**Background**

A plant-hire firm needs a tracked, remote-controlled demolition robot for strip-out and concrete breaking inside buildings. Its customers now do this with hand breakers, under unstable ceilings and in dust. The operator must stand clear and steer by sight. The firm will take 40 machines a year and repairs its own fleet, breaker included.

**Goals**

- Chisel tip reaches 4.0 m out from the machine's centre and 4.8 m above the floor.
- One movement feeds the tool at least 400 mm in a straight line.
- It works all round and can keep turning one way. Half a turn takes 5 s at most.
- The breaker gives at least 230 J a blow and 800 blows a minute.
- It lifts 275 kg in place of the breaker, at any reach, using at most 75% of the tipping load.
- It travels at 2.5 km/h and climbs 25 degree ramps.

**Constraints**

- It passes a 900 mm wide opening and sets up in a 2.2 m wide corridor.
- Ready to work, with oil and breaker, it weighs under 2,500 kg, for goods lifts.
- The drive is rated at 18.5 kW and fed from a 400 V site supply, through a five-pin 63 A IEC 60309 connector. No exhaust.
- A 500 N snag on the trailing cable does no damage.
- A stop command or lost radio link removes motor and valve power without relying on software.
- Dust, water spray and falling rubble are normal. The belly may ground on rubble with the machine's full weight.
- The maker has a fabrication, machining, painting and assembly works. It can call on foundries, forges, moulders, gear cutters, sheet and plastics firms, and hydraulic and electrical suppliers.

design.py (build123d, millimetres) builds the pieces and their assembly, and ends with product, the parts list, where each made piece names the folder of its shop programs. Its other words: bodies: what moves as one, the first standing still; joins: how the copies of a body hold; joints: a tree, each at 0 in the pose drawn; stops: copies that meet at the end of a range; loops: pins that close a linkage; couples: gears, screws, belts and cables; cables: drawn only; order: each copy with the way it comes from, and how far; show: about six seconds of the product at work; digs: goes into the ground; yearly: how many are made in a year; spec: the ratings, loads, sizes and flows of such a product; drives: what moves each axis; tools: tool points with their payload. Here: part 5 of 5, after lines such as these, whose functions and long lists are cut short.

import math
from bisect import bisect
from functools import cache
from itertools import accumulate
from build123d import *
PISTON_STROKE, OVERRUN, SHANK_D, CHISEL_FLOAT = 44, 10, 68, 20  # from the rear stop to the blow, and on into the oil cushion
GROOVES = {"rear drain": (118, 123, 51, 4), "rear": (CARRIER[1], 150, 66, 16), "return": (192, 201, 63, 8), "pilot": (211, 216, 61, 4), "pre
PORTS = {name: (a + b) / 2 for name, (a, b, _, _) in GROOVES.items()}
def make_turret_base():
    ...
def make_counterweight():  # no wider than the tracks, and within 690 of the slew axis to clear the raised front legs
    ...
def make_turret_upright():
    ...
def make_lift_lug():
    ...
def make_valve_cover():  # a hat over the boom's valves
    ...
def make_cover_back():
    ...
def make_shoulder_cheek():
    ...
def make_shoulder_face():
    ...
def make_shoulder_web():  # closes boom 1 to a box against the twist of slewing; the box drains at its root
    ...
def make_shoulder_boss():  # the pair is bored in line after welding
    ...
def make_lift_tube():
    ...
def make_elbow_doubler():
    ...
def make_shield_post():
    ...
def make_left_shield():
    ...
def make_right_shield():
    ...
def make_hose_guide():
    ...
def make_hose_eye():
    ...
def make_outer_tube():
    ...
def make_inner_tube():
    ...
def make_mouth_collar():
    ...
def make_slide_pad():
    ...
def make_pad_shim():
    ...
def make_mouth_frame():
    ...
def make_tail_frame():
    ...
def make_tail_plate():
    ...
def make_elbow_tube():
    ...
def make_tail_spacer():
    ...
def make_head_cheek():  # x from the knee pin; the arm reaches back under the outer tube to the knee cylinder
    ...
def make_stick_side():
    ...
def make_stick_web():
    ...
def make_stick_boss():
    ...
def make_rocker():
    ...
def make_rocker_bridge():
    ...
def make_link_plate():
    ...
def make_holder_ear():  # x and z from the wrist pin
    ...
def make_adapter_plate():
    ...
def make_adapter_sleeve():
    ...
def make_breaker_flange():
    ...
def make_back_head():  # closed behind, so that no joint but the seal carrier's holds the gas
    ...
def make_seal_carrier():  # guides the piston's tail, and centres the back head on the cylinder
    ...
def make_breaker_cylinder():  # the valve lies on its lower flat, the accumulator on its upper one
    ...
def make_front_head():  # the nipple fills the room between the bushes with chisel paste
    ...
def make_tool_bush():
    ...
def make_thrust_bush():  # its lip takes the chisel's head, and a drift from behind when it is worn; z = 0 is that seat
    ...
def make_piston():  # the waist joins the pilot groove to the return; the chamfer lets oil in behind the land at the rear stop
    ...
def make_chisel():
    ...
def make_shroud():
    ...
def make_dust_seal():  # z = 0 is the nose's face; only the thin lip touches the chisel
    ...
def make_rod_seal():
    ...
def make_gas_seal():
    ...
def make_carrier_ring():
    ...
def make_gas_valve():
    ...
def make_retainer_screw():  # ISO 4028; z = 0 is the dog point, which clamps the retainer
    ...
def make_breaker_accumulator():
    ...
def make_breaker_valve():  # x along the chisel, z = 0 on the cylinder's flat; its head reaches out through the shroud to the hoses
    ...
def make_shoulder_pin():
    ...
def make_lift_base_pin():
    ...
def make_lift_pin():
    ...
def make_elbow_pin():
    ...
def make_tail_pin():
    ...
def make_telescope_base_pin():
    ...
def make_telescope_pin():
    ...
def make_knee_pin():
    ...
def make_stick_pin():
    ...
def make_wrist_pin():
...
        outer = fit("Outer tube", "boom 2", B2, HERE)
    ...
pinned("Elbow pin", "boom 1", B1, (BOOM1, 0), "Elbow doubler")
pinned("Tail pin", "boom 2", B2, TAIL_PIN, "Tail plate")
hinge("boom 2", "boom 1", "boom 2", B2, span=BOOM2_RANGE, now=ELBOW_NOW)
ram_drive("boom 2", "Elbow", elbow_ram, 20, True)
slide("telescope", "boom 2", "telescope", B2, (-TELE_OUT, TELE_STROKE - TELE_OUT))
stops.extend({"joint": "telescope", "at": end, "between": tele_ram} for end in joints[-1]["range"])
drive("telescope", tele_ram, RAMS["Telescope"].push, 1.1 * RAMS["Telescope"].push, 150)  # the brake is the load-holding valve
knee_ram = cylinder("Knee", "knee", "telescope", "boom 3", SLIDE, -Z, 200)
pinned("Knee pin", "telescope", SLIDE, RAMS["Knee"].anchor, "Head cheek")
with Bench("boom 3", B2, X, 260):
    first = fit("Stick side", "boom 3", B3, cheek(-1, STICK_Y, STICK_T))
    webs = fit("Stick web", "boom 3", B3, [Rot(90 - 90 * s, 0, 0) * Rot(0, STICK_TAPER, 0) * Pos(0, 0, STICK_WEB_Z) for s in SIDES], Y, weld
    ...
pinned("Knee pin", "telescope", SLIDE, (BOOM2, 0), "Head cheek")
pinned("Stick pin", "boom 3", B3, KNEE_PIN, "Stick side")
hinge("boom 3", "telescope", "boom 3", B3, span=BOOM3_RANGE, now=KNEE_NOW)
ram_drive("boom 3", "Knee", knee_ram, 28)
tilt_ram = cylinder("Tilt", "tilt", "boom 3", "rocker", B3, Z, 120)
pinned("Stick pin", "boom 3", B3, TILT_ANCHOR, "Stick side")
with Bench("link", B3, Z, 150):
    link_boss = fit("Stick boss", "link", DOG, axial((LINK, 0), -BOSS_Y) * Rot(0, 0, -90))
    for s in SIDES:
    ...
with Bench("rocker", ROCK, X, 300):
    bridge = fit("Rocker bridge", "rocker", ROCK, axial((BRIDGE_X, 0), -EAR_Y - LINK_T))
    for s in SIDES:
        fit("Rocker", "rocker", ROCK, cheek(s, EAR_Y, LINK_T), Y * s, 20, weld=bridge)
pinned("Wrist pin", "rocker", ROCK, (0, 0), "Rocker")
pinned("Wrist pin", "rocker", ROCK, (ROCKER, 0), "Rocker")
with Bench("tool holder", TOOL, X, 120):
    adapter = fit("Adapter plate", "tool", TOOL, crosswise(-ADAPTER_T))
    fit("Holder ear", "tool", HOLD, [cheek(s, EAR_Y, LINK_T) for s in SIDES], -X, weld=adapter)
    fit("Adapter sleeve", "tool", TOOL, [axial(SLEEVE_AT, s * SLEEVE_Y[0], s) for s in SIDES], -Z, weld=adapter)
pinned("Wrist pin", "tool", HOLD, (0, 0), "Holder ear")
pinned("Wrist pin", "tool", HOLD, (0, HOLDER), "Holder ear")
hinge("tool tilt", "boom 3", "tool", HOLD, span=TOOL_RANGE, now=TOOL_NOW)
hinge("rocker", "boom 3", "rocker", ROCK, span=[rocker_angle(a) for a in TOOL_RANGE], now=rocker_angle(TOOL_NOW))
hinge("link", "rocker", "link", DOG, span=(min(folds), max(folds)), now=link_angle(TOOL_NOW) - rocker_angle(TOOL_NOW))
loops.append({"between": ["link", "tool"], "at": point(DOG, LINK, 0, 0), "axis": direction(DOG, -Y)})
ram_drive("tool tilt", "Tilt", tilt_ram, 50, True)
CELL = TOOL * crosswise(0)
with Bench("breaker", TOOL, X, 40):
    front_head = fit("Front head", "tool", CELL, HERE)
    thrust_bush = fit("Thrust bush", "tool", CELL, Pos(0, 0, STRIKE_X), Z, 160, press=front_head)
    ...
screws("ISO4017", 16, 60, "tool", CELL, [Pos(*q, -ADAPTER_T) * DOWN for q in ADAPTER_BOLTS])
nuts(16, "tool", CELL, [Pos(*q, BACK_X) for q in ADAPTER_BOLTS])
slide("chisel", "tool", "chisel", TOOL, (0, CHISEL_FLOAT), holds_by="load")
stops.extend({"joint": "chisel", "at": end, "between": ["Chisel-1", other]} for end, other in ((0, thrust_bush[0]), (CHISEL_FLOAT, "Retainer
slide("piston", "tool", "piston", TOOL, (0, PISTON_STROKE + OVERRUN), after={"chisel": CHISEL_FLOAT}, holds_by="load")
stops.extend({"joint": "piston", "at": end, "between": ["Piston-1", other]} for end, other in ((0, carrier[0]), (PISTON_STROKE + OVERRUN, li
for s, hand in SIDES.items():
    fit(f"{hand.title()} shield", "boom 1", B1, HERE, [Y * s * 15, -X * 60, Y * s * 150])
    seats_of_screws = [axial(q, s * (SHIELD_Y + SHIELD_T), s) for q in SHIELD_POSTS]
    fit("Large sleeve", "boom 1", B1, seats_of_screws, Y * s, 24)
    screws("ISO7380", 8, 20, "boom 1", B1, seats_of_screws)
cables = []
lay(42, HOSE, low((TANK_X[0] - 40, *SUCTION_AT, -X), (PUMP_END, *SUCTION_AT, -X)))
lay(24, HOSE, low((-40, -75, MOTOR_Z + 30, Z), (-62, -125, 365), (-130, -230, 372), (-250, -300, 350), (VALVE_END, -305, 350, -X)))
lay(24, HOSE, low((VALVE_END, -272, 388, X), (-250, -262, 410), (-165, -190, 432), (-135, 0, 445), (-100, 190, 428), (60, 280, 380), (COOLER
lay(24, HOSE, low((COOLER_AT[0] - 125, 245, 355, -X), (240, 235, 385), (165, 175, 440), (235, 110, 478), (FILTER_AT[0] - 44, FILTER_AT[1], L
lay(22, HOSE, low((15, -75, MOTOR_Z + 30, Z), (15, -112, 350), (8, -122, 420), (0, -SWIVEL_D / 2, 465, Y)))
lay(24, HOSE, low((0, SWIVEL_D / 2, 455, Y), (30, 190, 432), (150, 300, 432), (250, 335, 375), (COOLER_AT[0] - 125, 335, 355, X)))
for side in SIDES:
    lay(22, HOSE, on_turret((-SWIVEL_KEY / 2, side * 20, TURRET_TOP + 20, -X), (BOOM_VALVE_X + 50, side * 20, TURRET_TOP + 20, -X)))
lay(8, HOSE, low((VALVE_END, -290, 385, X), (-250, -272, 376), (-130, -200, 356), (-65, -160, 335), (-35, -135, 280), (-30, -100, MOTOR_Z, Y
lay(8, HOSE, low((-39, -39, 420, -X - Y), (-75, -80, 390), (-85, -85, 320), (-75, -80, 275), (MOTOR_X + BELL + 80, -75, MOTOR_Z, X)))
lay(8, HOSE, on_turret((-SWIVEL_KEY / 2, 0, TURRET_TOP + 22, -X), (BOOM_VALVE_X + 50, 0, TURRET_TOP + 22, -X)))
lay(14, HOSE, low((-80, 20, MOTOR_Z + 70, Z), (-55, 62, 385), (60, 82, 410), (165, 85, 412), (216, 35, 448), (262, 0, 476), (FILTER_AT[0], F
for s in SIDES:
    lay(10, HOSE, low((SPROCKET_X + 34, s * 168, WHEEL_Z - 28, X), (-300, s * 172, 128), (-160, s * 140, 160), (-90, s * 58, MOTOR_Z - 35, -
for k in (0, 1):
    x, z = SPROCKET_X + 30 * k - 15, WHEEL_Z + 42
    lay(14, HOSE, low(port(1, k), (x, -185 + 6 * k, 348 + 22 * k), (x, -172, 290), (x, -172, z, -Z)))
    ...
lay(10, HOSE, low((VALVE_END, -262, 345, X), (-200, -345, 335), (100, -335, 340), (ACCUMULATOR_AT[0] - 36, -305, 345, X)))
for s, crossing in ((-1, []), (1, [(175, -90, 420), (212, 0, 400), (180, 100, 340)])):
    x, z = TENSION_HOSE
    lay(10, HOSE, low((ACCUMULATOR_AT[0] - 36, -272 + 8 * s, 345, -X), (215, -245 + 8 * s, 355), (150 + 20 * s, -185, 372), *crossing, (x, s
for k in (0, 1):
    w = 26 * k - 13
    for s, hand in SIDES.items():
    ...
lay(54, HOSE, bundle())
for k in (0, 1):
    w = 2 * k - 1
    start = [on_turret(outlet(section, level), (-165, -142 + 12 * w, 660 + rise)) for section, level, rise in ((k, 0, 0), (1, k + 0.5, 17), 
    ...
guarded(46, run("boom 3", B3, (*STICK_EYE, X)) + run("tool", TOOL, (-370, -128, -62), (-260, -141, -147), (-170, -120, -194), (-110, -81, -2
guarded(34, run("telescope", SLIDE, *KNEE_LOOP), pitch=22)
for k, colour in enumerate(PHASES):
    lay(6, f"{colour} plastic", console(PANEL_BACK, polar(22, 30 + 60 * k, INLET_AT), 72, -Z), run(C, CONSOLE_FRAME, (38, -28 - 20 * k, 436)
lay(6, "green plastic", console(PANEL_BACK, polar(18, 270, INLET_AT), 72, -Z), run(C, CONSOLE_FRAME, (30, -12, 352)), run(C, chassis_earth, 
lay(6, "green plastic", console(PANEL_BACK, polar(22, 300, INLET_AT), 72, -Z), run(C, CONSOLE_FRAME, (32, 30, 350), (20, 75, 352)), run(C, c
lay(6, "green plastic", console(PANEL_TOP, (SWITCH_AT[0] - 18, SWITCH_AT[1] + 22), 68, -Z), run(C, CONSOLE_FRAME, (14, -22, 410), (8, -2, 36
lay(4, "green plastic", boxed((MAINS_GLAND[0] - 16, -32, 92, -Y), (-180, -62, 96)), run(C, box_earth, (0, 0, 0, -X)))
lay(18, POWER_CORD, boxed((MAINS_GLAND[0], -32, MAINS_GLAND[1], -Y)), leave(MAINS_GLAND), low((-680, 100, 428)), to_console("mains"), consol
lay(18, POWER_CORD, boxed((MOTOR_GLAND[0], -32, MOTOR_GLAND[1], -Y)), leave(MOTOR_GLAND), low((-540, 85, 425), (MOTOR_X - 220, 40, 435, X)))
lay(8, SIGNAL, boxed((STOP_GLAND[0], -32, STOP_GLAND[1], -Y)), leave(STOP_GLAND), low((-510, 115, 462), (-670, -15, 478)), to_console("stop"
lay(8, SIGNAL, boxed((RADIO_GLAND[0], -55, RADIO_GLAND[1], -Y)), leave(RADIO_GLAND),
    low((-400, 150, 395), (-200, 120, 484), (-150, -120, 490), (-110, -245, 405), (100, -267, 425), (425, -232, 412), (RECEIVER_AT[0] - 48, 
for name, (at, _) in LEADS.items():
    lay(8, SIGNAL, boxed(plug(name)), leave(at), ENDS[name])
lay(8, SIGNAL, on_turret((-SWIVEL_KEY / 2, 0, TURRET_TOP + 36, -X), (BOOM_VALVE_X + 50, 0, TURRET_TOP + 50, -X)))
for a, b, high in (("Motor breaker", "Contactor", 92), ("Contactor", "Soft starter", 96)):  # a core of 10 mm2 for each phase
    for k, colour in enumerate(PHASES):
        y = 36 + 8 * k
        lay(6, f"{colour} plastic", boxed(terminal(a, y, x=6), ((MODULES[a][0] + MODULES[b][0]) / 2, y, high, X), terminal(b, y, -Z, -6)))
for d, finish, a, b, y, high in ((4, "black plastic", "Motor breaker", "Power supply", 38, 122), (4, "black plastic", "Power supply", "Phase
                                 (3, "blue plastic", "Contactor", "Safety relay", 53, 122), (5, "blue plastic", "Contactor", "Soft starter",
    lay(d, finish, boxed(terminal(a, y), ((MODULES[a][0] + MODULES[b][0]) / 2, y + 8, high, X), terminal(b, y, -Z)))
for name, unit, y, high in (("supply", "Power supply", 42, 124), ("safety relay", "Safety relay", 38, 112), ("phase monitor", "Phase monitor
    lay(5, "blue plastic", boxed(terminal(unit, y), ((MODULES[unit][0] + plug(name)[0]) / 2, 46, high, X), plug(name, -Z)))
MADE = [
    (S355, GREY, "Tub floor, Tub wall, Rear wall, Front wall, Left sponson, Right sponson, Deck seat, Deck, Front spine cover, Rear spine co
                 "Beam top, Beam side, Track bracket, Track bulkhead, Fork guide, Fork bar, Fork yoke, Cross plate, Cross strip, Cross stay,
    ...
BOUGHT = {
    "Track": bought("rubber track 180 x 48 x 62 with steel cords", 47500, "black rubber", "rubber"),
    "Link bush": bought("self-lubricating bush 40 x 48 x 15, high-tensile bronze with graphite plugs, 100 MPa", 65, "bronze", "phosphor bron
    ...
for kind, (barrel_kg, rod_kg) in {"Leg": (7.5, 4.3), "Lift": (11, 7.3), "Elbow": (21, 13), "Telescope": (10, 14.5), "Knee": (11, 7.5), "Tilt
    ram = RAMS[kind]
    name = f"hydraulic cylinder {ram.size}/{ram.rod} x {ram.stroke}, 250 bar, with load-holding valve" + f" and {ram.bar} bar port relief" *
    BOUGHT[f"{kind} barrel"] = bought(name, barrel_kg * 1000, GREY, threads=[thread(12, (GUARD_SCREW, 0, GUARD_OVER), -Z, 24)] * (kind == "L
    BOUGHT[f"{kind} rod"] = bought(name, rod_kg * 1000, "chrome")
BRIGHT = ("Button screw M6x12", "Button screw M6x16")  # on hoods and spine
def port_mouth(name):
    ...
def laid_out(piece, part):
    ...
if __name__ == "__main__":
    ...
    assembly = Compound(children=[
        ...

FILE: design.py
        *laid_out("Turret base", make_turret_base()),  # Turret base
        *laid_out("Turret upright", make_turret_upright()),  # Turret upright
        *laid_out("Lift lug", make_lift_lug()),  # Lift lug
        *laid_out("Counterweight", make_counterweight()),  # Counterweight
        *laid_out("Cap screw M12x45", screw("ISO4762", 12, 45)),  # Cap screw M12x45
        *laid_out("Boom valve", make_boom_valve()),  # Boom valve
        *laid_out("Cap screw M8x25", screw("ISO4762", 8, 25)),  # Cap screw M8x25
        *laid_out("Valve cover", make_valve_cover()),  # Valve cover
        *laid_out("Cover back", make_cover_back()),  # Cover back
        *laid_out("Button screw M8x20", screw("ISO7380", 8, 20)),  # Button screw M8x20
        *laid_out("Shoulder face", make_shoulder_face()),  # Shoulder face
        *laid_out("Shoulder cheek", make_shoulder_cheek()),  # Shoulder cheek
        *laid_out("Lift tube", make_lift_tube()),  # Lift tube
        *laid_out("Shoulder web", make_shoulder_web()),  # Shoulder web
        *laid_out("Shoulder boss", make_shoulder_boss()),  # Shoulder boss
        *laid_out("Elbow doubler", make_elbow_doubler()),  # Elbow doubler
        *laid_out("Shield post", make_shield_post()),  # Shield post
        *laid_out("Hose guide", make_hose_guide()),  # Hose guide
        *laid_out("Shoulder bush", make_shoulder_bush()),  # Shoulder bush
        *laid_out("Large bush", make_large_bush()),  # Large bush
        *laid_out("Elbow barrel", barrel("Elbow")),  # Elbow barrel
        *laid_out("Elbow rod", rod("Elbow")),  # Elbow rod
        *laid_out("Shoulder pin", make_shoulder_pin()),  # Shoulder pin
        *laid_out("Large cap", make_large_cap()),  # Large cap
        *laid_out("Lift barrel", barrel("Lift")),  # Lift barrel
        *laid_out("Lift rod", rod("Lift")),  # Lift rod
        *laid_out("Lift base pin", make_lift_base_pin()),  # Lift base pin
        *laid_out("Lift pin", make_lift_pin()),  # Lift pin
        *laid_out("Outer tube", make_outer_tube()),  # Outer tube
        *laid_out("Mouth collar", make_mouth_collar()),  # Mouth collar
        *laid_out("Hose eye", make_hose_eye()),  # Hose eye
        *laid_out("Tail plate", make_tail_plate()),  # Tail plate
        *laid_out("Tail spacer", make_tail_spacer()),  # Tail spacer
        *laid_out("Elbow tube", make_elbow_tube()),  # Elbow tube
        *laid_out("Eye grommet", grommet("Eye grommet")),  # Eye grommet
        *laid_out("Inner tube", make_inner_tube()),  # Inner tube
        *laid_out("Head cheek", make_head_cheek()),  # Head cheek
        *laid_out("Tail frame", make_tail_frame()),  # Tail frame
        *laid_out("Mouth frame", make_mouth_frame()),  # Mouth frame
        *laid_out("Pad shim", make_pad_shim()),  # Pad shim
        *laid_out("Slide pad", make_slide_pad()),  # Slide pad
        *laid_out("Telescope barrel", barrel("Telescope")),  # Telescope barrel
        *laid_out("Telescope rod", rod("Telescope")),  # Telescope rod
        *laid_out("Telescope pin", make_telescope_pin()),  # Telescope pin
        *laid_out("Telescope base pin", make_telescope_base_pin()),  # Telescope base pin

        *laid_out("Bolt M8x16", screw("ISO4017", 8, 16)),  # Bolt M8x16
        *laid_out("Bolt M6x16", screw("ISO4017", 6, 16)),  # Bolt M6x16
        *laid_out("Elbow pin", make_elbow_pin()),  # Elbow pin
        *laid_out("Tail pin", make_tail_pin()),  # Tail pin
        *laid_out("Knee barrel", barrel("Knee")),  # Knee barrel
        *laid_out("Knee rod", rod("Knee")),  # Knee rod
        *laid_out("Knee pin", make_knee_pin()),  # Knee pin
        *laid_out("Middle cap", make_middle_cap()),  # Middle cap
        *laid_out("Stick side", make_stick_side()),  # Stick side
        *laid_out("Stick web", make_stick_web()),  # Stick web
        *laid_out("Stick boss", make_stick_boss()),  # Stick boss
        *laid_out("Middle bush", make_middle_bush()),  # Middle bush
        *laid_out("Stick pin", make_stick_pin()),  # Stick pin
        *laid_out("Tilt barrel", barrel("Tilt")),  # Tilt barrel
        *laid_out("Tilt rod", rod("Tilt")),  # Tilt rod
        *laid_out("Link plate", make_link_plate()),  # Link plate
        *laid_out("Link bush", make_link_bush()),  # Link bush
        *laid_out("Rocker bridge", make_rocker_bridge()),  # Rocker bridge
        *laid_out("Rocker", make_rocker()),  # Rocker
        *laid_out("Wrist pin", make_wrist_pin()),  # Wrist pin
        *laid_out("Adapter plate", make_adapter_plate()),  # Adapter plate
        *laid_out("Holder ear", make_holder_ear()),  # Holder ear
        *laid_out("Adapter sleeve", make_adapter_sleeve()),  # Adapter sleeve
        *laid_out("Front head", make_front_head()),  # Front head
        *laid_out("Thrust bush", make_thrust_bush()),  # Thrust bush
        *laid_out("Tool bush", make_tool_bush()),  # Tool bush
        *laid_out("Chisel", make_chisel()),  # Chisel
        *laid_out("Retainer", make_retainer()),  # Retainer
        *laid_out("Breaker cylinder", make_breaker_cylinder()),  # Breaker cylinder
        *laid_out("Rod seal", make_rod_seal()),  # Rod seal
        *laid_out("Piston", make_piston()),  # Piston
        *laid_out("Seal carrier", make_seal_carrier()),  # Seal carrier
        *laid_out("Carrier ring", make_carrier_ring()),  # Carrier ring
        *laid_out("Breaker accumulator", make_breaker_accumulator()),  # Breaker accumulator
        *laid_out("Back head", make_back_head()),  # Back head
        *laid_out("Gas seal", make_gas_seal()),  # Gas seal
        *laid_out("Breaker flange", make_breaker_flange()),  # Breaker flange
        *laid_out("Gas valve", make_gas_valve()),  # Gas valve
        *laid_out("Side bolt", make_side_bolt()),  # Side bolt
        *laid_out("Shroud", make_shroud()),  # Shroud
        *laid_out("Cap screw M12x130", screw("ISO4762", 12, 130)),  # Cap screw M12x130
        *laid_out("Retainer screw", make_retainer_screw()),  # Retainer screw
        *laid_out("Bolt M16x60", screw("ISO4017", 16, 60)),  # Bolt M16x60
        *laid_out("Dust seal", make_dust_seal()),  # Dust seal
        *laid_out("Breaker valve", make_breaker_valve()),  # Breaker valve
        *laid_out("Nut M16", nut(16)),  # Nut M16
        *laid_out("Left shield", make_left_shield()),  # Left shield
        *laid_out("Large sleeve", make_large_sleeve()),  # Large sleeve
        *laid_out("Right shield", make_right_shield()),  # Right shield
    ])

product = {
    "name": "Tracked demolition robot, 18.5 kW",
    "yearly": 40,
    "pieces": {**{name: {"folder": name.lower().replace(" ", "_"), "material": material, "finish": finish} for material, finish, names in MADE for name in names.split(", ")},
               **BOUGHT, **{name: {"bought": size, "finish": "zinc steel"} if name in BRIGHT else {"bought": size} for name, size in fasteners.items()}},
    "bodies": bodies, "joins": joins, "joints": joints, "loops": loops, "couples": couples, "stops": stops, "drives": drives, "cables": cables, "order": order,
    "tools": [{"on": "Adapter plate-1", "at": point(TOOL, 0, 0, 0), "payload_kg": 275}],
    "digs": ["Chisel-1"],
    "show": [
        {"move": {"slew": 120, "boom 1": 6, "boom 2": -26, "telescope": -330, "boom 3": -62, "tool tilt": -49, "left track": 360, "right track": -360}, "seconds": 2},
        {"move": {"slew": 120, "boom 1": -13, "boom 2": -32, "telescope": -190, "boom 3": -53, "tool tilt": -33, "rear left leg": 25}, "seconds": 1.2},
        {"move": {"slew": 120, "rear left leg": 0}, "seconds": 0.4},
        *[{"move": {"slew": 120, "piston": piston, "chisel": chisel}, "seconds": seconds} for _ in range(3) for piston, chisel, seconds in ((0, 0, 0.15), (PISTON_STROKE, 0, 0.05), (PISTON_STROKE + OVERRUN, OVERRUN + 1, 0.05))],
        {"move": {"slew": 0, "boom 1": 0, "boom 2": 0, "telescope": 0, "boom 3": 0, "tool tilt": 0, "piston": 0, "chisel": 0}, "seconds": 2},
    ],
    "spec": {"grams": 2330000, "volts": 400, "watts": 18500,
             "flows": [{"of": "oil", "bar": 130, "in": port_mouth("pressure"), "out": port_mouth("pilot"), "open": {"piston": 0}, "shut": {"piston": PISTON_STROKE}, "bore": 2},
                       {"of": "oil", "bar": 130, "in": port_mouth("pilot"), "out": port_mouth("return"), "open": {"piston": PISTON_STROKE}, "shut": {"piston": 0}, "bore": 2},
                       {"of": "oil", "bar": 130, "in": port_mouth("rear"), "out": point(CELL, 0, 2 - GROOVES["rear"][2] / 2, PORTS["rear"]), "bore": 4}]},
}
